Subject: automated picking cabinet for spare parts

Hello,

We run spare-parts and tool stores inside our customers' factories, and we build most of our own equipment. On the night shift nobody minds the store, so we want an automated storage picking cabinet. Parts lie in open totes; a person calls one at a terminal, and the machine brings it to one of four picking ports. We would build 40 a year.

It should hold at least 100 totes and come with at least 50. Our largest part is 350 x 280 x 160 mm, and a full tote weighs 30 kg, tote included. Hands should work between 0.7 and 1.1 m above the floor. A tote should be at a free port within 20 s of the call, wherever it is stored. Four people may pick at once, and none should wait because another is still picking.

The room gives us 5.2 m of width, 2.5 m of depth and 3.6 m of height, with the terminal and everything that sticks out. With its totes empty, the machine may weigh 2,100 kg. The supply is 380 V three-phase, 5 kW. It stands indoors, at 5 to 40 °C.

The people at the ports have had no training. Distances from hands to moving parts must follow ISO 13855 and ISO 13857. Our service staff must reach the electrics and the main drive without taking racks apart.

We are a sheet-metal and welding shop with a small machine shop. Our mill takes nothing longer than 1 m.

Regards,
Field equipment, store services

## Design

### How a hundred totes fill the room

The largest part asks for a tote of 450 x 340 x 205 mm, which is clear by 391 x 311 at its floor and 186 deep. With 15 mm a side to 50 mm posts, the columns are 420 apart. Levels 275 apart leave 70 mm over a rim, where 44 mm of fork must pass.

Eight columns, seven levels and two racks give 112 slots. Six levels give 96 and seven columns 98, both too few. The lowest level lies at 1,145, just above the ports.

### What should move

| Choice | Taken | Weighed | Why it loses |
|---|---|---|---|
| Racks | two, facing one aisle | one rack | 100 totes on 7 levels need 15 columns, 6.3 m |
| Load moved | one tote | a whole shelf | 8 x 30 = 240 kg a call, and four pickers share one shelf |
| Travel | carriage on a lifting beam | travelling mast | mast (40 kg) and lift drive (33 kg) join the 59 kg: 132 kg x 6 m/s² = 790 N, not 354 |
| Reach | three-stage fork | one sliding plate | a 550 stroke carries it clear off its 540 base |
| Hand-over | belts in each port | fork holds the tote | the fork waits for the picker, and so do the other ports |
| Upper frame | clear panes | open frame | a fork on its stops comes within 59 mm of the outside |

The beam's price is 135 kg of dead weight on the lift.

### Forces on the three axes

Estimated moving masses are beam 135, carriage 22, fork stages 7 and tote 30 kg.

| Axis | Needs | Drive gives |
|---|---|---|
| Lift | 194 x 9.81 = 1,900 N | 3 kW, 15:1: 2,570 N rated, 5,890 peak |
| Traverse | 59 x 6 = 354 N | 750 W, 5:1: 430 N rated |
| Fork | 2 x 33 x 4 = 264 N at the rack, before middle stage and rotor | 400 W, 15:1: 880 N rated |

The fork's factor of 2 comes from the chains, which double the top plate's motion. The lift's 20 N m brake holds 300 N m at the shaft, against 97 from the weight.

### Keeping a 3.4 m beam level

One cross shaft drives a 50 mm toothed belt at each end, so both ends rise together. The pulleys overhang their bearings by 85 mm. Two belt runs at 1,500 N bend the turning shaft with 255 N m, which is 61 MPa at 35 mm diameter. Hence the journals have rounded shoulders, and the tubes are welded right through.

Masts and beam are too long for the mill. Their rails lie on welded flat bar, on 2 mm of resin cast true under a straightedge. Shims take up the distance between the masts.

The beam is two 60 x 120 x 3 tubes. With the carriage at mid-span and a tote fully out, one tube carries about 815 N and sinks 1.6 mm while the other rises 0.5. That lean drops the tote's far end by about 5 mm. The fork lifts a tote 12 mm clear of its ledges' lips, so 7 mm remain for the fork's own bending and play.

### Reaching 550 mm both ways

A pinion drives the middle stage by 275 mm, and two opposed roller chains move the top plate as far again. At full reach the middle stage still overlaps the base by 295 mm. With all 37 kg taken at the tote's middle, the outer pair of base rollers carries 37 x 9.81 x 510 / 215 = 860 N, or 430 N each of 3,100. The grooves' mouths are flared, because rollers enter them under load.

### A hand in the port

Each port has its own light curtain, and a hand in any of them stops all three axes and the port rollers. The fork's tip stops 125 mm behind it, or 109 on its stops. ISO 13855 asks for 2,000 mm/s x 50 ms = 100 mm, and the fork runs on by 3. That holds only at a crawl, so the fork slows to 250 mm/s after 300 mm and to 80 after 460. A stroke takes 2.4 s. Lift and fork therefore have safety encoders and safely limited speed.

A tote 20 off centre has 105 mm at full stroke, and would have only 89 on the stops. So the fork's drive takes its torque off and drops its brake 1 mm past full stroke. At 80 mm/s the next millimetre gives it 12 ms, and the drive acts in 5; the brake's closing time and the run-on must still be added.

Sixteen 4 mm polycarbonate panes close the frame above the skirt. A half-width pane moves about 2.4 mm against the steel over 20 K, so its M6 screws sit in 12 mm holes under wide washers.

### Pieces

| Family | Material | Process | What it asks |
|---|---|---|---|
| Base, posts, girts, masts, beam | S235 tube | sawn, drilled, all but the girts welded | stock sections, square cuts |
| Tote ledges, trestles, pans | S235 sheet | laser, bent | one thickness, open bends |
| Skirt panels, doors, control box shell, kiosk skins | DC01 | laser, some bent | flat panels stiffened by tubes |
| Guard panes | clear PC | routed | plain outlines |
| Cross shaft | S355 | sawn tube, turned stubs | spigots that centre the weld |
| Fork stages | aluminium 6061, middle stage 7075 | sawn or laser cut; grooves and seats milled | 600 mm at most |
| Fork pinion; rack | 42CrMo4; C45 | pinion hobbed, rack milled, teeth hardened | standard module 2 |
| Pads, belt beds, strips | acetal | turned or sawn | simple sections |
| Kiosk cheeks | acrylic | routed | flat |
| Totes | PP | injection moulded | draft, ribbed floor |

At 40 machines, only totes (2,240 a year) and ledges (8,960) reach numbers where a tool can pay. The ledges stay on laser and press brake.

Posts have 1.5 mm walls. At 3 mm the 44 posts would add about 265 kg, and the summed pieces, now near 1,900 kg, would pass the mass limit.

Servos, gearboxes, rails, belts, chains, drive rollers, curtains and controls are bought.

### Cables to a moving carriage

A hanging carrier feeds the beam from the right mast, and a second one glides in a tray along the beam to the carriage. The control box stands in the right end bay. Its braking resistor sits outside on the roof, to keep that heat out. The kiosk's leads pass under the skirt in three notches, 12 mm wide at most. The mains lead, 13 mm thick, lies in the 15 mm gap at the rear, so the base is levelled from the floor's highest point, or the skirt's edge could press on the lead.

### Building and service

The base is levelled on 12 feet, then takes the lift drive and the masts. The beam is finished on a bench with carriage and fork, slid in, shimmed and hung on its belts. Racks, ports, control box, skirt and panes follow. A door opens on the electrics, and a screwed hatch at the rear on the lift motor. Larger work on the fork means taking off panes.

### Check against the brief

| Target | Result | Verdict |
|---|---|---|
| 40 a year | one mould; pinion and rack need tooth cutting and hardening | not shown: hours and cost a machine must be worked out |
| 100 slots, 50 totes | 112 and 56 | met |
| Part 350 x 280 x 160 | 391 x 311 x 186 inside | met for storing; a part this tall comes out only with the tote drawn forward |
| 30 kg tote | forces above | met by drives and rollers; droop to be tested, and the tote floor's creep over the 250 mm between ledges, at 40 °C, to be worked out |
| Hands at 0.7 to 1.1 m | belts at 800, rim at 1,005 | met |
| Four pick at once | each port holds its own tote, but a hand in any curtain stops the axes and the port rollers | missed: a fetch for one picker waits until the others' hands are out; the port belts must run 500 mm further, on a support to be worked out, so that a tote stands about 70 mm before the panel and even a hand on its rear rim stays out of the curtain |
| 20 s | about 13 s from a low front slot, without ramps and with no hand in a port; the longer belts' 660 mm at 250 mm/s add up to 2.6 s | to be tested for a single call; one queued behind another takes about twice as long, past 20 s, so the buyer must say whether the limit covers it |
| 5.2 x 2.5 x 3.6 m | 4.66 x 2.22 x 3.24 m; 2.38 deep with the longer belts | met |
| 2,100 kg | estimate 1,660 kg; the summed pieces come nearer 1,900 | not yet shown: the 200 kg to spare must also carry the longer belts and, with every slot filled, 56 more totes; to be summed and weighed |
| 380 V, 5 kW | motors 4.15 kW, 24 V and terminal 0.54 kW, all before losses; the lift's peak is 5,890 N x 1 m/s = 5.9 kW | open: the lift drive needs a power cap, then the draw is to be measured |
| 5 to 40 °C | panes free to move | electronics to be tested |
| ISO 13855, fork | 103 needed; 109 on its stops, 105 at full stroke with a tote 20 off centre | to be tested: the 2 mm to spare at full stroke are 1 ms of stopping time, so stopping times must be measured, also for the fork drive's own cut 1 mm past full stroke, without which an off-centre tote run onto the stops by a fault would have only 89 |
| ISO 13855, lift and traverse | 600 from curtain to the drawn-in fork's middle stage, so 600 / 2,000 = 0.30 s to stop; from 1.5 m/s at 6 m/s² the traverse brakes for 0.25 | to be tested at full speed |
| ISO 13857, above the skirt | 7 mm slot, 59 to the fork, 20 asked for | met while no pane is pushed in |
| ISO 13857, at the floor | the skirt ends 15 mm above the floor, about 510 from the side to a lift pulley; 120 asked for gaps of 12 to 20 mm, but 850 for the 70 mm under the base | met, on a floor even to 5 mm |
| Service access | door to the electrics, hatch to the lift motor; the gearbox's screws lie up to 965 mm behind the hatch, past an arm's 850 | open: the room leaves 0.12 m behind the machine and 0.54 beside it, so the buyer must say whether staff can stand there; a nearer way to the gearbox must be found |
| Mill 1 m | longest milled piece 600 | met |

Trade-offs I accept, save the first, which must end before release, and the pushed pane and the last, whose tests must be passed before it:
- Only 91 mm stay free over a presented tote's rim. A tall part comes out only once the tote, up to 30 kg, is lifted by hand over its 11 mm front stops and drawn forward. The longer belts end this lifting, but the curtain must then let a tote back in, and fingers beside it will need a guard, both to be worked out.
- The slow port strokes add about 6 s to a tote's round trip.
- A 300 N push may bend a pane by about 49 of the 59 mm to the fork, an estimate still to be tested. At its lower edge a push also widens the slot over the skirt, so that edge needs a stop behind it, which isn't drawn yet.
- The kiosk needs its two floor anchors so as not to tip.
- The skirt's lowest 175 mm are free 1.5 mm sheet, which a kick may dent, and the feet can be reached only with the skirt off.
- The port belts can be touched. At the roller's peak of 5 N m and 25 mm radius they would pull with 200 N, so the drivers are held to the rated 2.5 N m, or 100 N, and to 250 mm/s, at which a full tote strikes with 30 x 0.25² / 2 = 0.9 J. The curtains share one signal, so a hand in any of them stops the rollers of all four ports. On the longer belts, before the curtain, only these limits and the guard protect fingers; whether they spare them and still move a full tote is to be tested.

### Ports not yet fit for untrained hands

The model that follows doesn't have the longer belts, their support, their finger guard and a curtain that lets a tote back in. They hold up its release, and so do the missing stop behind the panes' lower edges and the nearer way to the gearbox.

design.py (build123d, millimetres) builds the pieces and their assembly, and ends with product, the parts list, where each made piece names the folder of its shop programs. Its other words: bodies: what moves as one, the first standing still; joins: how the copies of a body hold; joints: a tree, each at 0 in the pose drawn; stops: copies that meet at the end of a range; couples: gears, screws, belts and cables; cables: drawn only; order: each copy with the way it comes from, and how far; show: about six seconds of the product at work; carries: the load of its use; yearly: how many are made in a year; spec: the ratings, loads, sizes and flows of such a product; drives: what moves each axis; tools: tool points with their payload; tolerances: datums, sizes and fits that matter, by piece. Part 1 of 6:

FILE: design.py
"""Automated tote storage cabinet: two racks, a lifting beam, a carriage with a telescopic fork, four ports and a kiosk."""

import math
from collections import defaultdict, namedtuple
from contextlib import contextmanager

from build123d import *


# ---- Racks and frame; y = 0 is the middle of the aisle
PITCH, COLUMNS = 420, 8
LEVEL_PITCH, LEVELS, FIRST_LEVEL = 275, 7, 1145
HEIGHT = 3200
POST, POST_WALL = 50, 1.5
INNER_Y, OUTER_Y, FRAME_X = 355, 825, 2205  # middles of the posts
GIRT_Z = (1995, 2730, 3175)
GIRT_DEPTH, GIRT_WALL, GIRT_END = 30, 2, 2260
ACCESS_HOLE = 12  # screws clamp one wall of a post, and go in through the other
TIE_Z, FRONT_TIE_H, REAR_TIE_H = 3140, 60, 100
LEDGE_W, LEDGE_H, LEDGE_T, LEDGE_LEAD = 60, 25, 2, 5
LEDGE_LIP, LIP_W = 12, 46  # a lip at each end keeps the tote in its slot
AISLE = 640  # clear between the ledges
PLUG_HEAD = 28
SCREEN_Z, SCREEN_T, SCREEN_RIBS, SCREEN_RIB = (700, 3120), 1, 4, (110, 40, 20)  # a rib's pitch, width and depth
TOTE_L, TOTE_W, TOTE_H, TOTE_WALL, TOTE_RIM, TOTE_DRAFT = 450, 340, 205, 2.5, 7, 1.5
TOTE_BAND, TOTE_RECESS = (25, 1.6), (270, 15)  # the rim is turned down all round, and fingers go under it in each end's recess
PAYLOAD_KG = 30  # a full tote
TOTE_FLOOR, TOTE_RIB, TOTE_GRID, RIB_DRAFT = 16, 1.5, (4, 10), 0.5  # ribs under the floor
LADDER_X = [(k - COLUMNS / 2) * PITCH for k in range(COLUMNS + 1)]
COLUMN_X = [x + PITCH / 2 for x in LADDER_X[:-1]]
LEVEL_Z = [FIRST_LEVEL + k * LEVEL_PITCH for k in range(LEVELS)]
RACK_Y, RACK_DEPTH = (INNER_Y + OUTER_Y) / 2, OUTER_Y - INNER_Y + POST
FACE_X, FACE_Y, AISLE_FACE = FRAME_X + POST / 2, OUTER_Y + POST / 2, INNER_Y - POST / 2

# ---- Base
BASE_Z, BASE_H, BASE_WALL, BASE_L = 70, 100, 3, 4540
FOOT_X, FOOT_Y, FOOT_PLATE_T = (LADDER_X[0], 0, LADDER_X[-1]), 700, 20
SOLE_W, SOLE_T, SOLE_BOLT = 120, 5, 42
PAD_T = 20
TRUNK_W, TRUNK_H, TRUNK_Y, TRUNK_X = 100, 40, -270, (-1705, 1900)
BASE_TOP = BASE_Z + BASE_H
POST_Z = BASE_TOP + SOLE_T
POST_MID = (POST_Z + HEIGHT) / 2

# ---- Skirt and ports
SKIRT_FOOT, SKIRT_TOP, SKIRT_T, SEAM_X, SEAM = 15, 1280, 1.5, 1350, 1  # it ends so close to the floor that no hand gets under it
RAIL_W, RAIL_H, RAIL_Z = 60, 40, (210, 1260)  # tubes behind the skirt
STIFFENER_X, MULLION = 960, (20, 1.5)  # tubes behind the port panel
PORT_X = COLUMN_X[2:6]
PORT_W, PORT_H, SILL = 360, 470, 628
DISPLAY, DISPLAY_CUT, DISPLAY_Z = (182, 132), (140, 80), 1188
DISPLAY_SCREWS = [(x, z) for x in (-80, 80) for z in (-30, 30)]
CURTAIN, CURTAIN_FIELD, CURTAIN_TAB, CURTAIN_SCREW = (13, 19, 490), 480, (4, 18), 254  # a pair of bars behind each port's jambs
TRIM = (5.5, 9, 1.5)  # covers each port's top edge: width, height, and thickness under the edge
DOOR_W, DOOR_H, DOOR_DEPTH, DOOR_LAP, DOOR_Z = 480, 910, 14, 30, 660
LOCK_IN, HINGE_Z, HINGE_D, HINGE_L, DOOR_SWING = 55, 330, 14, 40, 176
LOCK_D, LOCK_FLATS, LOCK_CAM, DOOR_SWITCH_PROUD = 19, 16, (35, 16, 2), 11
HINGE_PLAY, DOOR_EARTH = 0.5, (-745, 620)
HINGE_Y = -RACK_Y - (DOOR_W + HINGE_D) / 2
STOP_AT = (-150, 1000)  # y and z of the stop button on each side
ISOLATOR_AT, ISOLATOR, ISOLATOR_FLANGE, ISOLATOR_SCREWS = (-150, 800), (76, 100, 70), (104, 128, 6), (90, 114)  # on the right side
HATCH, HATCH_Z, HATCH_LAP = (370, 600), 600, 30  # in the rear panel, behind the lift motor
SKIRT_X, SKIRT_Y = FACE_X + RAIL_W, FACE_Y + RAIL_W  # inside of the panels
SKIRT_H, SKIRT_MID = SKIRT_TOP - SKIRT_FOOT, (SKIRT_TOP + SKIRT_FOOT) / 2
TIE_HOLES_Z = (*RAIL_Z, *GIRT_Z)

# ---- Guards: clear panes on the posts' outer faces, from the skirt to the top girts
PANE_T, PANE_HEIGHTS, PANE_GAP, PANE_SEAM, PANE_CORNER = 4, (680, 680, 390), 3, 4, 3  # each row ends a gap below its girt
PANE_HOLE, PANE_EDGE = 12, 50  # the wide holes let a pane grow and shrink under its washers
PANE_ROWS = [(z - POST / 2 - PANE_GAP - high, z - POST / 2 - PANE_GAP) for z, high in zip(GIRT_Z, PANE_HEIGHTS)]
PANE_SCREW_Z = [z for low, top in PANE_ROWS for z in (low + PANE_EDGE, top - PANE_EDGE)]

# ---- Port conveyors
BELT_TOP, PORT_BELT_W, PORT_BELT_T, PORT_BELT_X = 800, 30, 2, 147
PORT_RUN = 160  # how far the belts bring a tote forward
ROLLER_D, ROLLER_Y, PORT_IDLER_Y = 50, -900, -350
CHEEK_X, CHEEK_T, CHEEK_Z, NOSE_Y, NOSE = 165, 8, (740, 812), -965, (35, 32, 70)
REAR_STOP = (-329, 805)  # y and z of the screws that keep a tote out of the aisle
BED, BED_Y, BED_SCREW_Y = (32, 25), (-870, -380), (-760, -640, -400)
DECK_Z, TRESTLE_T, TRESTLE_W, TRESTLE_Y, TRESTLE_BOLT_X = 630, 3, 60, (-835, -470), 150
PAN_W, PAN_TOP, PAN_Y, PAN_SCREW_X = 245, 715, (-815, -490), 100
PAN_WINDOW, PAN_WINDOW_Y = (180, 30), 75
EYES, MUTING_EYES = [(108, -790), (108, -515)], [(-108, -797), (-108, -772)]
BOARD, BOARD_HOLES, BOARD_DROP = (100, 70, 1.6), (92, 62), 7
BOARD_PLUG_H, BOARD_PLUGS = 9, {"bus in": (41, 0), "bus out": (-41, 0), "roller": (-20, 27), "display": (-20, -27), "front eye": (24, 27), "rear eye": (24, -27)}
ROLLER_Z = BELT_TOP - PORT_BELT_T - ROLLER_D / 2
TRESTLE_SCREWS = [(dy, CHEEK_Z[0] + 20) for dy in (-18, 18)]
NOSE_SCREWS = [(NOSE_Y + NOSE[1] / 2, sum(CHEEK_Z) / 2 + dz) for dz in (-20, 20)]
PAN_MID = sum(PAN_Y) / 2

# ---- Lift
LIFT_RANGE = (-955, 1205)
MAST, MAST_WALL, MAST_X = 150, 3, 1885
SEAT_W, SEAT_WALL, SEAT_Z = 40, 3, (322, 3002)
# Mast and beam are too long for the mill: each rail lies on flat bar, on a resin bed that is cast true under a straightedge
RAIL_PAD, RAIL_BED = (25, 8), 2
SEAT_DEPTH = SEAT_W + RAIL_PAD[1] + RAIL_BED
MAST_FOOT, MAST_BOLTS, CAP_T, CAP_X = (170, 260, 12), (110, 204), 8, (1680, 1965)
LIFT_BELT_X, LIFT_IDLER_Z = 1765, 3060
LIFT_BLOCK_Z = (1335, 1735)
SHIM_T = 1  # a pack between each lift block and the beam, chosen to suit the masts' distance
PILLOW_H, PILLOW_BOLTS, PILLOW_FOOT = 47.6, 127, 18  # UCP207
SHAFT_D, STUB_L, STUB_COLLAR, STUB_SPIGOT, TORQUE_TUBE = 35, 150, 10, 60, (70, 5)
STUB_FILLET, WELD_BEVEL = 4, 3  # the belt bends the turning shaft: its shoulder is rounded, and the tube is welded right through, onto the spigot
STUB_KEY, STUB_KEY_AT = (10, 8, 50), 33  # DIN 6885 A
GEARBOX_X, GEARBOX, GEARBOX_NECK, GEARBOX_SHAFT, GEARBOX_BOLTS, GEARBOX_FOOT = 210, 150, 175, 145, (170, 110), 14
COUPLING, COUPLING_HUB, COUPLING_GRUB = (84, 130), 59, 50  # each half shaft hangs between a gear coupling and one self-aligning bearing
CLAMP, CLAMP_Z, CLAMP_SCREWS, CLAMP_BOLTS, CLAMP_PLATE_T = (86, 30, 100), (1555, 1715), (64, 76), 40, 10
CLAMP_TRAVEL, LEVEL_LUG = 15, (60, 25, 20)  # the draw rod's upper nut levels its end of the beam, the lower one tensions the belt to 1400 to 1500 N
BUFFER_D, BUFFER_H, BUFFER_STUD, TOP_BUFFER = 50, 30, 20, (1705, 75)
MAST_EARTH, MAST_GROMMET = (0, -112), (20, 15, 25)
LIFT_SENSORS = {"slack": (51.5, 300), "low": (37, 380), "high": (37, 2940)}  # y, z on the mast
JUNCTION, JUNCTION_AT, JUNCTION_SCREWS = (150, 85, 120), (1895, 1560), (1840, 1880)
CARRIER_X, CARRIER_L, CARRIER_Z = 1920, 1370, (1465, 1332)  # the hanging cable carrier's fixed leg, its free length, and its two ends
CARRIER_BAND, CARRIER_END, CARRIER_SPAN = 14, (40, 2), {"Lift": 71, "Traverse": 48}  # side bands, an end's length and bridge, the bands' distance
CARRIER_LUG, CARRIER_BLOCK = (8, 90, 40), (45, 85, 20)
AXLE_D, AXLE_COLLAR, IDLER_W = 25, 32, 60
SHAFT_Z = BASE_TOP + PAD_T + PILLOW_H
MAST_FACE = MAST_X - MAST / 2
MAST_Z = (BASE_TOP + PAD_T + MAST_FOOT[2], TIE_Z - CAP_T)
MAST_MID, SEAT_MID = sum(MAST_Z) / 2, sum(SEAT_Z) / 2

# ---- Beam and carriage
BEAM_W, BEAM_H, BEAM_WALL, BEAM_Y, BEAM_TOP = 60, 120, 3, 190, 1483
END_T, END_Z, BEAM_TIE_X, BEAM_TIE_H = 12, (1295, 1685, 1775), (-1200, -400, 400, 1200), 30
TRAY_W, TRAY_H, TRAY_Y, TRAY_X = 70, 40, 104, (-1600, 1450)  # its walls guide the carrier's upper run where it glides on the lower one
CARRIAGE_X, CARRIAGE, BLOCK_X = COLUMN_X[0], (344, 430, 10), 70
TRAVERSE_BELT_Y, TRAVERSE_Z, TRAVERSE_MOTOR_X, TRAVERSE_IDLER_X = -125, 1435, 1660, -1640
BRACKET, BRACKET_Y, END_SCREW_DZ = (15, 100), -96.5, 30
CLEVIS, CLEVIS_SLOT, CLEVIS_PIN_X = (76, 50, 80), (52, 32), 18
PLANETARY_L, PLANETARY_PILOT, PLANETARY_PCD, PLANETARY_SHAFT = 95, 60, 70, (20, 59)
TRAVERSE_CLAMP, TRAVERSE_CLAMP_SCREWS, TRAVERSE_PLATE_T = (60, 50), (40, 37), 8
LIMIT_Y, LIMIT_PROUD = 150, 12  # the limit sensors stay clear of a carriage that crushes its buffer
GUIDE_X, GUIDE_T, GUIDE_L, GUIDE_FOOT, GUIDE_RISE, STRIP = 167, 4, 350, 32, 50, (5, 40)
WING_L, WING_FLARE, WING_Y, SLOT_SENSOR = 70, 30, 179, (40, 30)  # flared ends; the slot sensor's place along one and over the fork
STRIP_BEVEL = 60  # leads a tote in between the guides
UNDER_SCREW_Y, STRIP_SCREW_Y = (-145, -45, 45, 145), (-150, 0, 150)
SENSOR_X, CENTRE_SENSORS, TOTE_SENSOR_Y = -115, [(-83, -60), (-83, 60)], -130
SENSOR_ANGLE, OVERHANG_Y, OVERHANG_Z = (100, 40, 5, 30), 245, -60  # a sensor looks up past each end of a centred tote
DISTRIBUTOR, SOCKET_PITCH, CABLE_HOLE = (30, 170, 20), 17, (-72, 0)
EYE_PROUD, OVERHANG_PROUD, CENTRE_PROUD = 35, 12, 34  # how far the sensors stand out
BEAM_BOTTOM = BEAM_TOP - RAIL_BED - RAIL_PAD[1] - BEAM_H

# ---- Fork; heights count from its top face
STROKE, OVERTRAVEL = 550, 8  # each stage has this much left before its stop
PORT_ZONES, PORT_SPEEDS = (0, 300, 460, STROKE), (500, 250, 80)  # the top stage's way toward a port, and its safely limited mm/s in each zone
TOP, TOP_CHEEK, TOP_ROLLER_Y = (178, TOTE_L, 6), (12, 30), (40, 150, 210)  # it ends flush with a tote, which keeps it away from the ports' curtains
GRIP, GRIP_AT = (30, 180, 2), (120, 240)  # rubber strips under the tote
DOWEL, DOWEL_Y = (5, 20), 95
MIDDLE_W, MIDDLE_L, MIDDLE_Z, MIDDLE_ROOF, MIDDLE_BAY = 150, 600, (-42, -7), -17, 92
TRACK_Z, TRACK_H, TRACK_WEB = -27, 16.25, (58, 64)
TRACK_LEAD, TRACK_FLARE = 10, 5  # length and angle of each track's mouths, which lead the loaded rollers in
BASE_CHEEK, BASE_CHEEK_X, BASE_CHEEK_TOP, BASE_ROLLER_Y = (12, 540, 150), 39, -19, (40, 150, 255)
BASE_PAD_Y, TOP_PAD_Y, PAD_D, PAD_STEM, PAD_PLAY = (95, 232), (60, 190), 12, 6, 0.2
PAD_STEM_L, PAD_GROOVE = 15, (5, 12.15, 0.75)  # for a DIN 6799 clip: diameter, distance from the head, width
FOLLOWER_STUD, REFLECTOR = (6, 16), (8, 0.5)
MODULE, TEETH, RACK, RACK_SCREW_Y, BACKLASH = 2, 20, (20, 16), (-240, -120, 0, 120, 240), 0.24  # the stage settles on its rollers and takes up part of the backlash
CHAIN_PITCH, CHAIN_PIN, CHAIN_BUSH, CHAIN_PLATE, CHAIN_WIDTHS = 6.35, 2.3, 3.3, 6, (3.2, 4.8, 7.9)  # ISO 606 04C-1: inside, inner link, pins
CHAIN_X, CHAIN_GROOVE, SHEAVE_Y, SHEAVE_Z, SHEAVE_TEETH, SHEAVE_WINDOW = 21, (10, 7), 286, -22.5, 12, (14, 33.5, 271)
SHEAVE_D = CHAIN_PITCH / math.sin(math.pi / SHEAVE_TEETH)
TOP_ANCHOR, TOP_ANCHOR_Y, BASE_ANCHOR, BASE_ANCHOR_Y = (8, 40, 6), 200, (20, 30, 40), 195
CHAIN_EYE, TONGUE, CHAIN_BOLT, CHAIN_TAKE_UP = 2.4, (4.7, 7, 3), (60, 10), 20  # a tongue's width, length, and its eye's distance from the end
STOP_SLOT, LOWER_STOP_DEPTH, UPPER_STOP_DEPTH, UPPER_STOP_X = 8, 3, 4, 61
FORK_GEARBOX, FORK_GEARBOX_X, FORK_GEARBOX_NECK, FORK_GEARBOX_SCREWS = 62, 128, 75, [(-10, -20), (-10, 20)]
PINION_SEAT, PINION_SHOULDER, PINION_END, PINION_KEY, PINION_KEY_X = 12, 16, 157, (4, 4, 40), 133
PINION_Z = MIDDLE_ROOF - RACK[1] + MODULE - MODULE * TEETH / 2

# ---- Kiosk
KIOSK_X, KIOSK_W, KIOSK_CHEEK_T, KIOSK_T = -1590, 560, 20, 2
KIOSK_BASE, KIOSK_BASE_Y = (620, 380, 10), -1115
KIOSK_FOOT_Y, KIOSK_KNEE, KIOSK_LEAN, KIOSK_FACE, KIOSK_LID = -1205, (-1222, 945), 18, 445, 110
KIOSK_BACK_Y, KIOSK_WAIST, KIOSK_PROUD = -1075, 900, 10
KIOSK_BAR_Z, KIOSK_BAR_SCREW = (100, 480, 860), 220
KIOSK_CHEEK_SCREWS, KIOSK_STOP, KIOSK_RESET = [(-1140, 150), (-1150, 560), (-1105, 1100)], (-1148, 760), (-1148, 670)
KIOSK_ANCHORS = (222, -1150)  # two M10 floor anchors inside the column keep the kiosk from tipping
TOUCH, TOUCH_GLASS, TOUCH_CUT, TOUCH_SCREWS = (490, 385, 6), (432, 322), (450, 345), (470, 300)
SCANNER, SCANNER_Z, SCANNER_SCREW = (506, 110, 30), 882, 200
KIOSK_CABLE_X, KIOSK_CLIP_Y, KIOSK_EARTH = -170, -1095, (-60, -1110)
KIOSK_LEADS, CLIP_SCREW = {8: 30, 6: 0, 5: -30}, 12.5  # mains, Ethernet and stop leads: diameter and place
KIOSK_INSIDE = KIOSK_W - 2 * KIOSK_CHEEK_T - 2 * KIOSK_T

# ---- Control box
BOX_W, BOX_T, BOX_X, BOX_Z, BOX_END_T = 410, 1.5, (1990, 2286), (240, 1080), 3
PLINTH_X, PLINTH_BOLT_Y = (2045, 2115), 150
ENTRY, ENTRY_AT, GLAND_AT = (166, 56), (2090, 279), (2158, 345)
EARTH_Y, EARTH_Z = (80, 110, 140), 335  # one screw for each earth wire
FAN, FAN_T, FAN_SCREWS, FAN_AT = 120, 25, 105, (2110, 320)
RESISTOR, RESISTOR_AT, RESISTOR_SCREW, ROOF_HOLE_X = (200, 100, 90), (2115, -110), 108, 2262  # it stands outside, on the roof
LUG_L, LUG_T, LUG_BARREL = 18, 1, 5
BACK_PLATE, BACK_BAR, BACK_BAR_Z, BACK_SCREW_Y = (380, 780, 5), (8, 30), (300, 1035), 170
DIN_Z, DIN_L, DUCT_Z = (985, 533, 400), 360, (915, 608, 460)
DRIVE_Z, DRIVE_H = 762, 180  # 50 are free above and below the drives
PLATE_X, PLATE_Z = BOX_X[0] + BOX_T + BACK_BAR[0] + BACK_PLATE[2], sum(BACK_BAR_Z) / 2
DIN_UNITS = {  # rail, place along it, width, height, depth
    "Breaker bank": (0, -115, 108, 85, 70), "Contactor": (0, -20, 45, 80, 95),
    "Power supply": (0, 90, 85, 90, 125), "Controller": (1, -90, 150, 100, 75), "Safety relay": (1, 30, 45, 100, 75),
    "Network switch": (1, 100, 45, 100, 70), "Terminal strip": (2, 0, 320, 60, 55)}
PLATE_UNITS = {  # place across the plate, width, depth
    "Mains filter": (-160, 45, 90), "Lift drive": (-65, 100, 200), "Traverse drive": (45, 60, 170), "Fork drive": (130, 50, 150)}

# ---- Bought units
Guide = namedtuple("Guide", "width height waist screw hole head sink top gap block_w block_l steel_l holes deep")
LIFT_GUIDE = Guide(23, 22, 16.6, 6, 7, 11, 9, 40, 5.5, 48, 84, 58, (35, 35), 8)  # profile rail 25
TRAVERSE_GUIDE = Guide(20, 17.5, 14.6, 5, 6, 9.5, 8.5, 30, 4.6, 44, 77.5, 50.5, (36, 32), 6)  # profile rail 20
RAIL_PITCH, LIFT_RAIL_L, TRAVERSE_RAIL_L = 60, SEAT_Z[1] - SEAT_Z[0], 3240
Servo = namedtuple("Servo", "frame length flange pilot pcd screw shaft shaft_l cap")
LIFT_SERVO = Servo(130, 230, 12, 110, 145, 8, 24, 55, 25)
TRAVERSE_SERVO = Servo(80, 122, 8, 70, 90, 6, 19, 35, 25)
FORK_SERVO = Servo(60, 95, 7, 50, 70, 5, 14, 30, 60)  # its rear cap holds the brake as well as the encoder
LIFT_RATIO, TRAVERSE_RATIO, FORK_RATIO = 15, 5, 15
Belt = namedtuple("Belt", "pitch teeth width back groove tip")
LIFT_BELT = Belt(8, 40, 50, 2.6, 3.4, 100.5)  # HTD 8M
TRAVERSE_BELT = Belt(5, 32, 25, 1.7, 2.2, 49.8)  # HTD 5M
Bearing = namedtuple("Bearing", "bore rim outside width")
IDLER_BEARING, PINION_BEARING = Bearing(25, 33.6, 52, 15), Bearing(12, 17.1, 28, 8)  # 6205, 6001
BEARING_GRIP, SENSOR_L = 0.01, 50  # on shafts, and in bores that stand still
IDLER_SEAT, IDLER_SEAT_BAND = IDLER_BEARING.outside - 0.03, [-0.015, 0.004]  # 52 P6, as the outer rings turn under load; the 6205s have C4 clearance

BLOCK_FACE = MAST_FACE - SEAT_DEPTH - LIFT_GUIDE.top
END_BACK = BLOCK_FACE - SHIM_T
END_FACE = END_BACK - END_T
STAND_L = BEAM_BOTTOM + LIFT_RANGE[0] - BUFFER_H - BASE_TOP
TOP_STAND_L = MAST_Z[1] - BUFFER_H - END_Z[2] - LIFT_RANGE[1]
CLAMP_Y = -LIFT_BELT.tip / 2 - LIFT_BELT.back - CLAMP[1] / 2
CARRIAGE_Z = BEAM_TOP + TRAVERSE_GUIDE.top
CARRIAGE_TOP = CARRIAGE_Z + CARRIAGE[2]
FORK_Z = CARRIAGE_TOP + BASE_CHEEK[2] - BASE_CHEEK_TOP
TRAVERSE_END = END_FACE - BUFFER_H - CARRIAGE[0] / 2
TRAVERSE_CLAMP_Z = TRAVERSE_Z + TRAVERSE_BELT.tip / 2 + TRAVERSE_BELT.back
STUB_TIP = LIFT_BELT_X + LIFT_BELT.width / 2 + 5
INNER_TIP = GEARBOX_SHAFT + 4
PILLOW_X = (LADDER_X[0], LADDER_X[-1])

COARSE = {3: 0.5, 4: 0.7, 5: 0.8, 6: 1, 8: 1.25, 10: 1.5, 12: 1.75, 20: 2.5}
RIVET_HOLE, RIVET_HEAD, RIVET_L, RIVET_THREAD = 9, 10, 12, 6.5  # M6 blind rivet nut with a reduced head, as set
CLEAR = {3: 3.4, 4: 4.5, 5: 5.5, 6: 6.6, 8: 9, 10: 11, 12: 13.5}
RIGHT, LEFT, BACK, FRONT, UP, DOWN = (1, 0, 0), (-1, 0, 0), (0, 1, 0), (0, -1, 0), (0, 0, 1), (0, 0, -1)
SIDES = (-1, 1)
STANDING = (Align.CENTER, Align.CENTER, Align.MIN)
HANGING = (Align.CENTER, Align.CENTER, Align.MAX)


# ======== Features that many pieces share

Cut = namedtuple("Cut", "kind w h wall length axis")
Holes = namedtuple("Holes", "points along d depth pitch blind sink reamed", defaults=[False])
CUT, HOLES = {}, defaultdict(list)  # each sawn piece's stock, and each piece's drilled holes
ACROSS = {"X": Plane.YZ, "Y": Plane.ZX, "Z": Plane.XY}


def at(point, z=UP, x=None):
    """The place at a point whose z axis looks along z."""
    return Plane(origin=point, x_dir=x, z_dir=z).location


def grid(a, b):
    """The four corners of a centred pattern a by b."""
    return [(i * a / 2, j * b / 2) for i in SIDES for j in SIDES]


def both(values):
    return [s * v for v in values for s in SIDES]


def plain(points, along, d, depth, sink=0):
    return Holes(points, along, d, depth, 0, False, sink)


def tapped(points, along, d, depth, blind=False, pitch=None):
    return Holes(points, along, d, depth, pitch or COARSE[d], blind, 0)


def reamed(points, along, d, depth, blind=False):
    return Holes(points, along, d, depth, 0, blind, d + 0.8, True)


def riveted(points, along, wall):
    return plain(points, along, RIVET_HOLE, wall, sink=RIVET_HEAD)


def core_depth(holes):
    """A blind tapped hole is drilled two pitches deeper than its thread."""
    return holes.depth + 2 * holes.pitch


def drill(name):
    """Cuts a piece's drilled, reamed, countersunk and tapped holes in the part being built."""
    for holes in HOLES[name]:
        with Locations(*[at(p, holes.along) for p in holes.points]):
            Cylinder(holes.d / 2, holes.depth, align=STANDING, mode=Mode.SUBTRACT)
            if holes.sink:
                Cone(holes.sink / 2, 0, holes.sink / 2, align=STANDING, mode=Mode.SUBTRACT)
            if holes.blind:
                core = (holes.d - holes.pitch) / 2
                Cylinder(core, core_depth(holes), align=STANDING, mode=Mode.SUBTRACT)
                with Locations((0, 0, core_depth(holes))):
                    Cone(core, 0, core / math.tan(math.radians(59)), align=STANDING, mode=Mode.SUBTRACT)


def sawn(name):
    """A length of stock section about its middle, with its holes."""
    kind, w, h, wall, length, axis = CUT[name]
    with BuildPart() as bar:
        with BuildSketch(ACROSS[axis]):
            if kind == "box":
                RectangleRounded(w, h, 2 * wall)
                RectangleRounded(w - 2 * wall, h - 2 * wall, wall, mode=Mode.SUBTRACT)
            elif kind == "angle":
                Rectangle(w, wall, align=Align.MIN)
                Rectangle(wall, h, align=Align.MIN)
            elif kind == "channel":
                Rectangle(w, h, align=(Align.CENTER, Align.MIN))
                with Locations((0, wall)):
                    Rectangle(w - 2 * wall, h, align=(Align.CENTER, Align.MIN), mode=Mode.SUBTRACT)
            elif kind == "rect":
                Rectangle(w, h)
            else:
                Circle(w / 2)
                if wall:
                    Circle(w / 2 - wall, mode=Mode.SUBTRACT)
        extrude(amount=length / 2, both=True)
        drill(name)
    return bar.part


def bent(middle, t, plane):
    """The section of a sheet whose middle line runs through the given corners, bent at an inner radius of t."""
    with BuildSketch(plane) as section:
        with BuildLine():
            FilletPolyline(*middle, radius=1.5 * t)
        trace(line_width=t)
    return section.sketch


def turned(outline, plane=Plane.XZ):
    """The half section of a round piece, from (radius, z) corners."""
    with BuildSketch(plane) as half:
        Polygon(*outline, align=None)
    return half.sketch


def rail_holes(length):
    count = int((length - 20) // RAIL_PITCH) + 1
    return [(k - (count - 1) / 2) * RAIL_PITCH for k in range(count)]


def bolt_square(pcd):
    return grid(pcd / math.sqrt(2), pcd / math.sqrt(2))


# ======== Base: one weldment

SOLE_BOLTS = [(s * SOLE_BOLT, s * (RACK_DEPTH - POST) / 2) for s in SIDES]
CUT["Base rail"] = Cut("box", POST, BASE_H, BASE_WALL, BASE_L, "X")
HOLES["Base rail"] = [riveted([(x + SOLE_BOLT, 0, BASE_H / 2) for x in (-FRAME_X, *LADDER_X, FRAME_X)], DOWN, BASE_WALL),
                      plain([(x, 0, -BASE_H / 2) for x in FOOT_X], UP, 22, BASE_WALL)]
HOLES["Rack sleeper"] = [plain([(0, FOOT_Y - RACK_Y, -BASE_H / 2)], UP, 22, BASE_WALL)]
CUT["Aisle sleeper"] = Cut("box", BASE_H, POST, BASE_WALL, 2 * AISLE_FACE, "Y")
CUT["Rack sleeper"] = CUT["Plinth"] = Cut("box", BASE_H, POST, BASE_WALL, RACK_DEPTH - 2 * POST, "Y")
HOLES["Plinth"] = [riveted([(0, y, BASE_H / 2) for y in both([PLINTH_BOLT_Y])], DOWN, BASE_WALL)]
for stand, length in (("Buffer stand", STAND_L), ("Top stand", TOP_STAND_L)):
    CUT[stand] = Cut("round", 35, 0, 0, length, "Z")
    HOLES[stand] = [tapped([(0, 0, length / 2)], DOWN, 10, BUFFER_STUD + 3, blind=True)]
CUT["Cable trunk"] = Cut("channel", TRUNK_W, TRUNK_H, 2, TRUNK_X[1] - TRUNK_X[0], "X")
HOLES["Foot plate"] = [tapped([(0, 0, FOOT_PLATE_T)], DOWN, 20, FOOT_PLATE_T)]
HOLES["Pillow pad"] = [tapped([(0, y, PAD_T) for y in both([PILLOW_BOLTS / 2])], DOWN, 12, PAD_T)]
HOLES["Mast bed"] = [tapped([(x, y, PAD_T) for x, y in grid(*MAST_BOLTS)], DOWN, 12, PAD_T)]
HOLES["Gearbox pad"] = [tapped([(x, y, PAD_T) for x, y in grid(*GEARBOX_BOLTS)], DOWN, 10, PAD_T)]
GEARBOX_PAD = (200, 170)


def make_base_rail():
    return sawn("Base rail")


def make_aisle_sleeper():
    return sawn("Aisle sleeper")


def make_rack_sleeper():
    return sawn("Rack sleeper")


def make_plinth():
    return sawn("Plinth")


def make_buffer_stand():
    return sawn("Buffer stand")


def make_top_stand():
    return sawn("Top stand")


def make_cable_trunk():
    return sawn("Cable trunk")


def pad(name, w, h, t):
    with BuildPart() as plate:
        with BuildSketch():
            RectangleRounded(w, h, 4)
        extrude(amount=t)
        drill(name)
    return plate.part


def make_foot_plate():
    return pad("Foot plate", 80, POST, FOOT_PLATE_T)


def make_pillow_pad():
    return pad("Pillow pad", POST, PILLOW_BOLTS + 43, PAD_T)


def make_mast_bed():
    return pad("Mast bed", *MAST_FOOT[:2], PAD_T)


def make_gearbox_pad():
    return pad("Gearbox pad", *GEARBOX_PAD, PAD_T)


# ======== Racks and frame

CUT["Rack post"] = CUT["Frame post"] = Cut("box", POST, POST, POST_WALL, HEIGHT - POST_Z, "Z")
for post, clamped in (("Rack post", [BACK]), ("Frame post", [BACK, RIGHT])):
    HOLES[post] = [plain([(s * x * POST / 2, s * y * POST / 2, z - POST_MID) for z in TIE_HOLES_Z], (-s * x, -s * y, 0), d, POST_WALL)
                   for x, y, _ in clamped for s, d in ((1, CLEAR[6]), (-1, ACCESS_HOLE))]
    # One jig drills all posts; only the faces that carry a pane get rivet nuts
    HOLES[post] += [riveted([(x * POST / 2, y * POST / 2, z - POST_MID) for z in PANE_SCREW_Z], (-x, -y, 0), POST_WALL) for x, y, _ in clamped]
POST_X, POST_Y = (-FRAME_X, *LADDER_X, FRAME_X), (-OUTER_Y, -INNER_Y, INNER_Y, OUTER_Y)
CUT["Long girt"] = Cut("box", GIRT_DEPTH, POST, GIRT_WALL, 2 * GIRT_END, "X")
HOLES["Long girt"] = [riveted([(x, GIRT_DEPTH / 2, 0) for x in POST_X], FRONT, GIRT_WALL)]
CUT["Side girt"] = Cut("box", POST, GIRT_DEPTH, GIRT_WALL, 2 * FACE_Y - 1, "Y")
HOLES["Side girt"] = [riveted([(-GIRT_DEPTH / 2, y, 0) for y in POST_Y], RIGHT, GIRT_WALL)]
CAP_BOLTS = [(MAST_X + dx, y) for dx, y in grid(90, 2 * AISLE_FACE - POST)]
for tie, high in (("Front tie", FRONT_TIE_H), ("Rear tie", REAR_TIE_H)):
    CUT[tie] = Cut("box", POST, high, GIRT_WALL, 2 * FACE_X, "X")
    HOLES[tie] = [riveted([(x, POST / 2, GIRT_Z[-1] - TIE_Z - high / 2) for x in POST_X], FRONT, GIRT_WALL),
                  riveted([(x, 0, -high / 2) for x in both([x for x, y in CAP_BOLTS if y > 0])], UP, GIRT_WALL)]
LEDGE_L = 2 * RACK_Y - AISLE - 20
LEDGE_Y = (AISLE + LEDGE_L) / 2
CUT["Port ledge"] = Cut("angle", 40, LEDGE_W, 5, RACK_DEPTH, "Y")
PORT_LEDGE_BOLT = PITCH / 2 - POST / 2 - TRESTLE_BOLT_X
HOLES["Port ledge"] = [plain([(PORT_LEDGE_BOLT, y, 0) for y in both([y + RACK_Y for y in TRESTLE_Y])], UP, 7.5, 5)]
SCREEN_X, SCREEN_BOLT_Z = (LADDER_X[-1], FRAME_X), TIE_HOLES_Z[1:4]
CUT["Screen rib"] = Cut("box", *SCREEN_RIB[1:], 1.2, SCREEN_Z[1] - SCREEN_Z[0] - 20, "Z")


def make_rack_post():
    return sawn("Rack post")


def make_frame_post():
    return sawn("Frame post")


def make_long_girt():
    return sawn("Long girt")


def make_side_girt():
    return sawn("Side girt")


def make_front_tie():
    return sawn("Front tie")


def make_rear_tie():
    return sawn("Rear tie")


def make_port_ledge():
    return sawn("Port ledge")


def make_ladder_sole():
    with BuildPart() as sole:
        with BuildSketch():
            RectangleRounded(POST + 20, RACK_DEPTH + 16, 5)
            with Locations(*[(0, y) for _, y in SOLE_BOLTS]):
                RectangleRounded(SOLE_W, POST + 16, 5)
            with Locations(*SOLE_BOLTS):
                Circle(3.6, mode=Mode.SUBTRACT)
            with Locations(*[(0, y) for _, y in SOLE_BOLTS]):
                Circle(8, mode=Mode.SUBTRACT)  # vents and drains the post
        extrude(amount=SOLE_T)
    return sole.part


def make_tote_ledge():
    t, end = LEDGE_T, (LEDGE_L - LEDGE_T) / 2
    with BuildPart() as ledge:
        extrude(bent([(t / 2, LEDGE_H - t), (t / 2, -t / 2), (LEDGE_W, -t / 2)], t, Plane.XZ), amount=LEDGE_L / 2 - 3 * t, both=True)
        chamfer(ledge.edges().filter_by(Axis.X).group_by(Axis.Z)[-1], LEDGE_LEAD)
        extrude(bent([(-end, LEDGE_LIP), (-end, -t / 2), (end, -t / 2), (end, LEDGE_LIP)], t, Plane.YZ.offset(LEDGE_W)), amount=LIP_W, dir=LEFT)
    return ledge.part


def make_screen_rib():
    return sawn("Screen rib")


def make_end_screen():
    half = (SCREEN_X[1] - SCREEN_X[0]) / 2
    with BuildPart() as screen:  # drawn in the product's x and z
        with BuildSketch():
            with Locations((0, sum(SCREEN_Z) / 2)):
                Rectangle(2 * half + POST - 6, SCREEN_Z[1] - SCREEN_Z[0])
            with Locations(*[(x, z) for x in both([half]) for z in SCREEN_BOLT_Z]):
                Circle(3.5, mode=Mode.SUBTRACT)
        extrude(amount=SCREEN_T)
    return screen.part


def make_tote():
    slope = math.tan(math.radians(TOTE_DRAFT))
    w, l = (size - 2 * TOTE_RIM - 2 * slope * TOTE_H for size in (TOTE_W, TOTE_L))
    (band, lip), (wide, deep), floor = TOTE_BAND, TOTE_RECESS, TOTE_FLOOR + TOTE_WALL
    cells = [(size - 2 * TOTE_WALL + TOTE_RIB) / n for size, n in zip((w, l - 2 * deep), TOTE_GRID)]
    corner = ((w - wide) / 2 - 2 * TOTE_WALL, deep - TOTE_RIB)

    def bin_shape(z, top, inset):
        """The drafted bin between two heights, so far inside its outer face."""
        grown = slope * z - inset
        with BuildPart() as shape:
            with BuildSketch(Plane.XY.offset(z)):
                RectangleRounded(w + 2 * grown, l + 2 * grown, 6 + grown)
            extrude(amount=top - z, taper=-TOTE_DRAFT)
            with BuildSketch(Plane.XY.offset(z)):
                with Locations(*[(0, y) for y in both([l / 2 + deep])]):
                    RectangleRounded(wide - 2 * grown, 4 * deep - 2 * grown, 7 - grown)
            extrude(amount=top - z, taper=TOTE_DRAFT, mode=Mode.SUBTRACT)
        return shape.part

    outside, inside = bin_shape(0, TOTE_H, 0), bin_shape(floor, TOTE_H + 1, TOTE_WALL)
    with BuildPart() as tote:
        with BuildSketch(Plane.XY.offset(TOTE_H)):
            RectangleRounded(TOTE_W, TOTE_L, 18)
        extrude(amount=-band, taper=1)
        with BuildSketch(Plane.XY.offset(TOTE_H - band)):
            RectangleRounded(TOTE_W - 2 * lip - 1, TOTE_L - 2 * lip - 1, 16)
        extrude(amount=band - TOTE_WALL, taper=1, mode=Mode.SUBTRACT)
        add(outside)
        add(inside, mode=Mode.SUBTRACT)
        with BuildSketch():
            with GridLocations(*cells, *TOTE_GRID):
                RectangleRounded(cells[0] - TOTE_RIB, cells[1] - TOTE_RIB, 1.2)
            with Locations(*grid((w + wide) / 2, l - 2 * TOTE_WALL - corner[1])):
                RectangleRounded(*corner, 1.2)
            Circle(2.6, mode=Mode.SUBTRACT)  # the sprue's boss
        extrude(amount=TOTE_FLOOR, taper=RIB_DRAFT, mode=Mode.SUBTRACT)
        fillet(tote.edges().filter_by_position(Axis.Z, floor - 0.01, floor + 0.01), 0.8)
    return tote.part


# ======== Guards; a pane's x counts from the middle of its side of the frame, and its y from its lower edge

Pane = namedtuple("Pane", "span posts row")
HALF_FACE = (PANE_SEAM / 2, FACE_X), POST_X[len(POST_X) // 2:]  # two halves meet on the middle post, under the same washers
SIDE_FACE = (-FACE_Y, FACE_Y), POST_Y
PANES = {"Long pane": Pane(*HALF_FACE, PANE_ROWS[0]), "Top pane": Pane(*HALF_FACE, PANE_ROWS[2]),
         "Rear pane": Pane(*HALF_FACE, (PANE_ROWS[1][0], PANE_ROWS[2][1])),
         "Side pane": Pane(*SIDE_FACE, PANE_ROWS[0]), "Top side pane": Pane(*SIDE_FACE, PANE_ROWS[2])}
for guard, (_, uprights, (foot_z, head_z)) in PANES.items():
    HOLES[guard] = [plain([(x, z - foot_z, PANE_T / 2) for z in PANE_SCREW_Z if foot_z < z < head_z for x in uprights], DOWN, PANE_HOLE, PANE_T)]


def pane_outline(name):
    (start, end), _, (low, top) = PANES[name]
    with BuildSketch() as outline:
        with Locations((start, 0)):
            RectangleRounded(end - start, top - low, PANE_CORNER, align=Align.MIN)
    return outline.sketch


def pane(name):
    with BuildPart() as sheet:
        extrude(pane_outline(name), amount=PANE_T / 2, both=True)
        drill(name)
    return sheet.part


def make_long_pane():
    return pane("Long pane")


def make_top_pane():
    return pane("Top pane")


def make_rear_pane():
    return pane("Rear pane")


def make_side_pane():
    return pane("Side pane")


def make_top_side_pane():
    return pane("Top side pane")


# ======== Skirt: flat panels, stitch welded to tubes that are screwed on from inside

END_PANEL_W = SKIRT_X - SEAM_X - SEAM / 2
END_PANEL_X = SKIRT_X - END_PANEL_W / 2
CUT["Long skirt rail"] = Cut("box", RAIL_W, RAIL_H, GIRT_WALL, 2 * SEAM_X - SEAM, "X")
HOLES["Long skirt rail"] = [riveted([(x, RAIL_W / 2, 0) for x in LADDER_X[1:-1]], FRONT, GIRT_WALL)]
CUT["Short skirt rail"] = Cut("box", RAIL_W, RAIL_H, GIRT_WALL, END_PANEL_W, "X")
HOLES["Short skirt rail"] = [riveted([(x - END_PANEL_X, RAIL_W / 2, 0) for x in POST_X[-2:]], FRONT, GIRT_WALL)]
CUT["Side skirt rail"] = Cut("box", RAIL_H, RAIL_W, GIRT_WALL, 2 * FACE_Y - 2, "Y")
HOLES["Side skirt rail"] = [riveted([(-RAIL_W / 2, y, 0) for y in POST_Y], RIGHT, GIRT_WALL)]
CUT["Stiffener"] = Cut("box", RAIL_H, RAIL_W, GIRT_WALL, RAIL_Z[1] - RAIL_Z[0] - RAIL_H, "Z")
CUT["Mullion"] = CUT["Stiffener"]._replace(w=MULLION[0], h=MULLION[0], wall=MULLION[1])
PORT_Z, MULLION_X, MULLION_Y = SILL + PORT_H / 2, LADDER_X[2:7], MULLION[0] / 2 - SKIRT_Y
HOLES["Mullion"] = [plain([(-MULLION[0] / 2, 0, PORT_Z - sum(RAIL_Z) / 2 + dz) for dz in both([CURTAIN_SCREW])], RIGHT, CLEAR[4], MULLION[0])]
HATCH_SCREWS = [(x, z) for x in both([(HATCH[0] + HATCH_LAP) / 2]) for z in (0, *both([HATCH[1] / 2]))]
HOLES["Rear panel"] = [riveted([(x - GEARBOX_X, HATCH_Z + z - SKIRT_MID, SKIRT_T) for x, z in HATCH_SCREWS], DOWN, SKIRT_T)]
HINGES = [(DOOR_Z + s * HINGE_Z, s) for s in SIDES]  # the two pins point toward each other, so the door can't be lifted off
DOOR_SWITCH_Z = DOOR_Z + DOOR_H / 2 - DOOR_LAP / 2


def make_long_skirt_rail():
    return sawn("Long skirt rail")


def make_short_skirt_rail():
    return sawn("Short skirt rail")


def make_side_skirt_rail():
    return sawn("Side skirt rail")


def make_stiffener():
    return sawn("Stiffener")


def make_mullion():
    return sawn("Mullion")


def make_port_panel():
    with BuildPart() as panel:
        with BuildSketch():
            Rectangle(2 * SEAM_X - SEAM, SKIRT_H)
            with Locations(*[(x, PORT_Z - SKIRT_MID) for x in PORT_X]):
                RectangleRounded(PORT_W, PORT_H, 4, mode=Mode.SUBTRACT)
            with Locations(*[(x, DISPLAY_Z - SKIRT_MID) for x in PORT_X]):
                RectangleRounded(*DISPLAY_CUT, 3, mode=Mode.SUBTRACT)
                with Locations(*DISPLAY_SCREWS):
                    Circle(CLEAR[4] / 2, mode=Mode.SUBTRACT)
        extrude(amount=SKIRT_T)
    return panel.part


def make_rear_panel():
    with BuildPart() as panel:
        with BuildSketch():
            Rectangle(2 * SEAM_X - SEAM, SKIRT_H)
            with Locations((-GEARBOX_X, HATCH_Z - SKIRT_MID)):
                RectangleRounded(*HATCH, 10, mode=Mode.SUBTRACT)
        extrude(amount=SKIRT_T)
        drill("Rear panel")
    return panel.part


def make_hatch_cover():
    with BuildPart() as cover:
        with BuildSketch():
            RectangleRounded(HATCH[0] + 2 * HATCH_LAP, HATCH[1] + 2 * HATCH_LAP, 10)
            with Locations(*HATCH_SCREWS):
                Circle(3.6, mode=Mode.SUBTRACT)
        extrude(amount=SKIRT_T)
    return cover.part


def make_end_panel():
    with BuildPart() as panel:
        Box(END_PANEL_W, SKIRT_H, SKIRT_T, align=STANDING)
        for d, dx in KIOSK_LEADS.items():  # notches for the kiosk's leads, which pass under the front left panel
            with Locations((KIOSK_X + KIOSK_CABLE_X + dx + END_PANEL_X, -SKIRT_H / 2, 0)):
                Box(d + 4, 2 * (KIOSK_BASE[2] + CLIP_BAND + d + 2 - SKIRT_FOOT), 4 * SKIRT_T, mode=Mode.SUBTRACT)
    return panel.part


def side_panel(isolator):
    with BuildPart() as panel:
        with BuildSketch():
            Rectangle(2 * (SKIRT_Y + SKIRT_T), SKIRT_H)
            with Locations((-RACK_Y, DOOR_Z - SKIRT_MID)):
                RectangleRounded(DOOR_W - 2 * DOOR_LAP, DOOR_H - 2 * DOOR_LAP, 8, mode=Mode.SUBTRACT)
            with Locations((-RACK_Y, DOOR_SWITCH_Z - SKIRT_MID)):
                Circle(6.25, mode=Mode.SUBTRACT)
            with Locations(*[(HINGE_Y, z + s * HINGE_L / 2 - SKIRT_MID) for z, s in HINGES]):
                Circle(2.5, mode=Mode.SUBTRACT)  # the hinges are plug welded from behind
            with Locations((STOP_AT[0], STOP_AT[1] - SKIRT_MID)):
                Circle(11.25, mode=Mode.SUBTRACT)  # 22 mm control unit, IEC 60947-5-1
            if isolator:
                with Locations((ISOLATOR_AT[0], ISOLATOR_AT[1] - SKIRT_MID)):
                    RectangleRounded(ISOLATOR[0] + 2, ISOLATOR[1] + 2, 3, mode=Mode.SUBTRACT)
                    with Locations(*grid(*ISOLATOR_SCREWS)):
                        Circle(CLEAR[4] / 2, mode=Mode.SUBTRACT)
        extrude(amount=SKIRT_T)
    return panel.part


def make_side_panel():
    return side_panel(False)


def make_isolator_panel():
    return side_panel(True)


def make_service_door():
    t, relief = SKIRT_T, 5
    with BuildPart() as door:  # a shallow tray, its face on z = 0
        for plane, span, run in ((Plane.XZ, DOOR_W, DOOR_H), (Plane.YZ, DOOR_H, DOOR_W)):
            half = (span - t) / 2
            extrude(bent([(-half, DOOR_DEPTH), (-half, t / 2), (half, t / 2), (half, DOOR_DEPTH)], t, plane), amount=run / 2 - relief, both=True)
        with BuildSketch():
            with Locations((DOOR_W / 2 - LOCK_IN, 0)):
                Circle(LOCK_D / 2 + 0.1)
                Rectangle(2 * LOCK_D, LOCK_FLATS + 0.2, mode=Mode.INTERSECT)  # the flats keep the lock from turning
        extrude(amount=t, mode=Mode.SUBTRACT)
    return door.part


# ======== Port conveyors; x counts from the middle of the port

BED_Z = BELT_TOP - PORT_BELT_T - BED[1] / 2
CUT["Belt bed"] = Cut("rect", BED[1], BED[0], 0, BED_Y[1] - BED_Y[0], "Y")
HOLES["Belt bed"] = [tapped([(BED[0] / 2, y - sum(BED_Y) / 2, 0) for y in BED_SCREW_Y], LEFT, 6, 14, blind=True)]
HOLES["Conveyor cheek"] = [tapped([(y + dy, z, CHEEK_T) for y in TRESTLE_Y for dy, z in TRESTLE_SCREWS] + [(*REAR_STOP, CHEEK_T)], DOWN, 6, CHEEK_T)]
CUT["Nose block"] = Cut("rect", NOSE[0], NOSE[1], 0, NOSE[2], "Z")

HOLES["Nose block"] = [tapped([(NOSE[0] / 2, 0, z - sum(CHEEK_Z) / 2) for _, z in NOSE_SCREWS], LEFT, 6, 14, blind=True)]
HOLES["Trestle"] = [riveted([(x, 0, TRESTLE_T) for x in both([PAN_SCREW_X])], DOWN, TRESTLE_T),
                    riveted([(x, 0, 0) for x in both([TRESTLE_BOLT_X])], UP, TRESTLE_T)]
HOLES["Port pan"] = [plain([(x, y - PAN_MID, PAN_TOP - DECK_Z - TRESTLE_T) for x, y in EYES + MUTING_EYES], DOWN, 12.5, TRESTLE_T),
                     plain([(x, y, PAN_TOP - DECK_Z - TRESTLE_T) for x, y in grid(*BOARD_HOLES)], DOWN, 4.2, TRESTLE_T)]


def make_belt_bed():
    return sawn("Belt bed")


def make_nose_block():
    return sawn("Nose block")


def make_conveyor_cheek():
    rear = -AISLE / 2
    with BuildPart() as cheek:  # drawn in the product's y and z
        with BuildSketch():
            with Locations(((NOSE_Y + rear) / 2, sum(CHEEK_Z) / 2)):
                RectangleRounded(rear - NOSE_Y, CHEEK_Z[1] - CHEEK_Z[0], 5)
            with Locations((ROLLER_Y, ROLLER_Z)):
                Circle(6.2, mode=Mode.SUBTRACT)
            with Locations((PORT_IDLER_Y, ROLLER_Z)):
                SlotOverall(22, 10.4, mode=Mode.SUBTRACT)  # the idler is drawn back here to tension the belt
            with Locations(*[(y, BED_Z) for y in BED_SCREW_Y], *NOSE_SCREWS):
                Circle(CLEAR[6] / 2, mode=Mode.SUBTRACT)
        extrude(amount=CHEEK_T)
        drill("Conveyor cheek")
    return cheek.part


def make_trestle():
    t = TRESTLE_T
    half, high = CHEEK_X + CHEEK_T + t / 2, TRESTLE_SCREWS[0][1] + 14 - DECK_Z
    with BuildPart() as trestle:
        extrude(bent([(-half, high), (-half, t / 2), (half, t / 2), (half, high)], t, Plane.XZ), amount=TRESTLE_W / 2, both=True)
        with BuildSketch(Plane.YZ):
            with Locations(*[(dy, z - DECK_Z) for dy, z in TRESTLE_SCREWS]):
                Circle(3.6)
        extrude(amount=half + t, both=True, mode=Mode.SUBTRACT)
        drill("Trestle")
    return trestle.part


def make_port_pan():
    t = TRESTLE_T
    wall, top = (PAN_Y[1] - PAN_Y[0] - t) / 2, PAN_TOP - DECK_Z - 1.5 * t
    toe = PAN_MID - TRESTLE_Y[0] + 14
    with BuildPart() as pan:
        extrude(bent([(-toe, t / 2), (-wall, t / 2), (-wall, top), (wall, top), (wall, t / 2), (toe, t / 2)], t, Plane.YZ), amount=PAN_W / 2, both=True)
        with Locations(*[(x, y - PAN_MID, t) for x in both([PAN_SCREW_X]) for y in TRESTLE_Y]):
            Hole(3.6, t)
        with BuildSketch(Plane.XY.offset(top)):
            with Locations(*[(0, y) for y in both([PAN_WINDOW_Y])]):
                RectangleRounded(*PAN_WINDOW, 5)
        extrude(amount=t, both=True, mode=Mode.SUBTRACT)
        drill("Port pan")
    return pan.part


def make_port_board():
    with BuildPart() as board:
        with BuildSketch():
            RectangleRounded(*BOARD[:2], 2)
            with Locations(*grid(*BOARD_HOLES)):
                Circle(1.6, mode=Mode.SUBTRACT)
        extrude(amount=BOARD[2])
    return board.part


# ======== Masts and lift drive; the right mast is drawn, the left one is turned half round

CUT["Mast"] = Cut("box", MAST, MAST, MAST_WALL, MAST_Z[1] - MAST_Z[0], "Z")
MAST_EXIT_Z = 262
SLACK_Y, SLACK_Z = LIFT_SENSORS["slack"]  # a hole on either side, so that on both masts the sensor faces the belt's rear run, which carries the beam
HOLES["Mast"] = [plain([(-MAST / 2, 0, LIFT_IDLER_Z - MAST_MID)], RIGHT, AXLE_D, MAST_WALL),
                 plain([(MAST / 2, 0, LIFT_IDLER_Z - MAST_MID)], LEFT, AXLE_D, MAST_WALL),
                 plain([(MAST / 2, 0, MAST_EXIT_Z - MAST_MID)], LEFT, MAST_GROMMET[0], MAST_WALL),
                 tapped([(-MAST / 2, y, z - MAST_MID) for y, z in (*LIFT_SENSORS.values(), (-SLACK_Y, SLACK_Z))], RIGHT, 12, MAST_WALL, pitch=1),
                 riveted([(x - MAST_X, MAST / 2, JUNCTION_AT[1] - MAST_MID) for x in JUNCTION_SCREWS], FRONT, MAST_WALL)]
HOLES["Mast foot"] = [tapped([(*MAST_EARTH, MAST_FOOT[2])], DOWN, 5, MAST_FOOT[2])]
CUT["Rail seat"] = Cut("box", SEAT_W, SEAT_W, SEAT_WALL, LIFT_RAIL_L, "Z")
CUT["Lift rail pad"] = Cut("rect", RAIL_PAD[1], RAIL_PAD[0], 0, LIFT_RAIL_L, "Z")
for bar, thick in (("Lift rail pad", RAIL_PAD[1]), ("Rail seat", SEAT_WALL)):  # tapped through both after welding
    HOLES[bar] = [tapped([(-CUT[bar].w / 2, 0, z) for z in rail_holes(LIFT_RAIL_L)], RIGHT, LIFT_GUIDE.screw, thick)]
TUBE_END = STUB_L + STUB_COLLAR
TORQUE_TUBES = {"Long torque tube": -1, "Short torque tube": 1}
for tube, side in TORQUE_TUBES.items():
    CUT[tube] = Cut("tube", TORQUE_TUBE[0], 0, TORQUE_TUBE[1], STUB_TIP - side * GEARBOX_X - INNER_TIP - 2 * TUBE_END, "X")
CUT["Lift clamp"] = Cut("rect", CLAMP[1], CLAMP[2], 0, CLAMP[0], "X")
CLAMP_X = END_BACK + CLAMP[0] / 2
CLAMP_HOLES = [(LIFT_BELT_X - CLAMP_X + x, z) for x, z in grid(*CLAMP_SCREWS)]
HOLES["Lift clamp"] = [plain([(x, -CLAMP[1] / 2, z) for x, z in CLAMP_HOLES], BACK, CLEAR[6], CLAMP[1]),
                       plain([(LIFT_BELT_X - CLAMP_X, 0, CLAMP[2] / 2)], DOWN, CLEAR[10], CLAMP[2]),
                       tapped([(-CLAMP[0] / 2, 0, z) for z in both([CLAMP_BOLTS / 2])], RIGHT, 8, 20, blind=True)]
CUT["Level lug"] = Cut("rect", *LEVEL_LUG[1:], 0, LEVEL_LUG[0], "X")
HOLES["Level lug"] = [tapped([(LIFT_BELT_X - END_BACK - LEVEL_LUG[0] / 2, 0, LEVEL_LUG[2] / 2)], DOWN, 10, LEVEL_LUG[2])]
LUG_MID = sum(CLAMP_Z) / 2
CARRIER_Y, HUNG_X = 118, END_BACK + CARRIER_BLOCK[0] + CARRIER_BAND / 2  # the hanging carrier's middle, and its moving leg
CARRIER_R = (CARRIER_X - HUNG_X) / 2
CARRIER_LOW = (sum(CARRIER_Z) - CARRIER_END[0] + math.pi * CARRIER_R - CARRIER_L) / 2 - CARRIER_R  # the bottom of its loop
CARRIER_SCREWS = {axis: both([span / 2]) for axis, span in CARRIER_SPAN.items()}
CARRIER_H = CARRIER_BAND + CARRIER_END[1]
CUT["Carrier lug"] = Cut("rect", CARRIER_LUG[2], CARRIER_LUG[0], 0, CARRIER_LUG[1], "Y")
HOLES["Carrier lug"] = [tapped([(-CARRIER_LUG[0] / 2, CARRIER_Y + y - (MAST + CARRIER_LUG[1]) / 2, 0) for y in CARRIER_SCREWS["Lift"]], RIGHT, 5, CARRIER_LUG[0])]
CUT["Carrier block"] = Cut("rect", CARRIER_BLOCK[2], CARRIER_BLOCK[0], 0, CARRIER_BLOCK[1], "Y")
HOLES["Carrier block"] = [plain([(CARRIER_BLOCK[0] / 2, y, 0) for y in CARRIER_SCREWS["Lift"]], LEFT, CLEAR[5], CARRIER_BLOCK[0])]
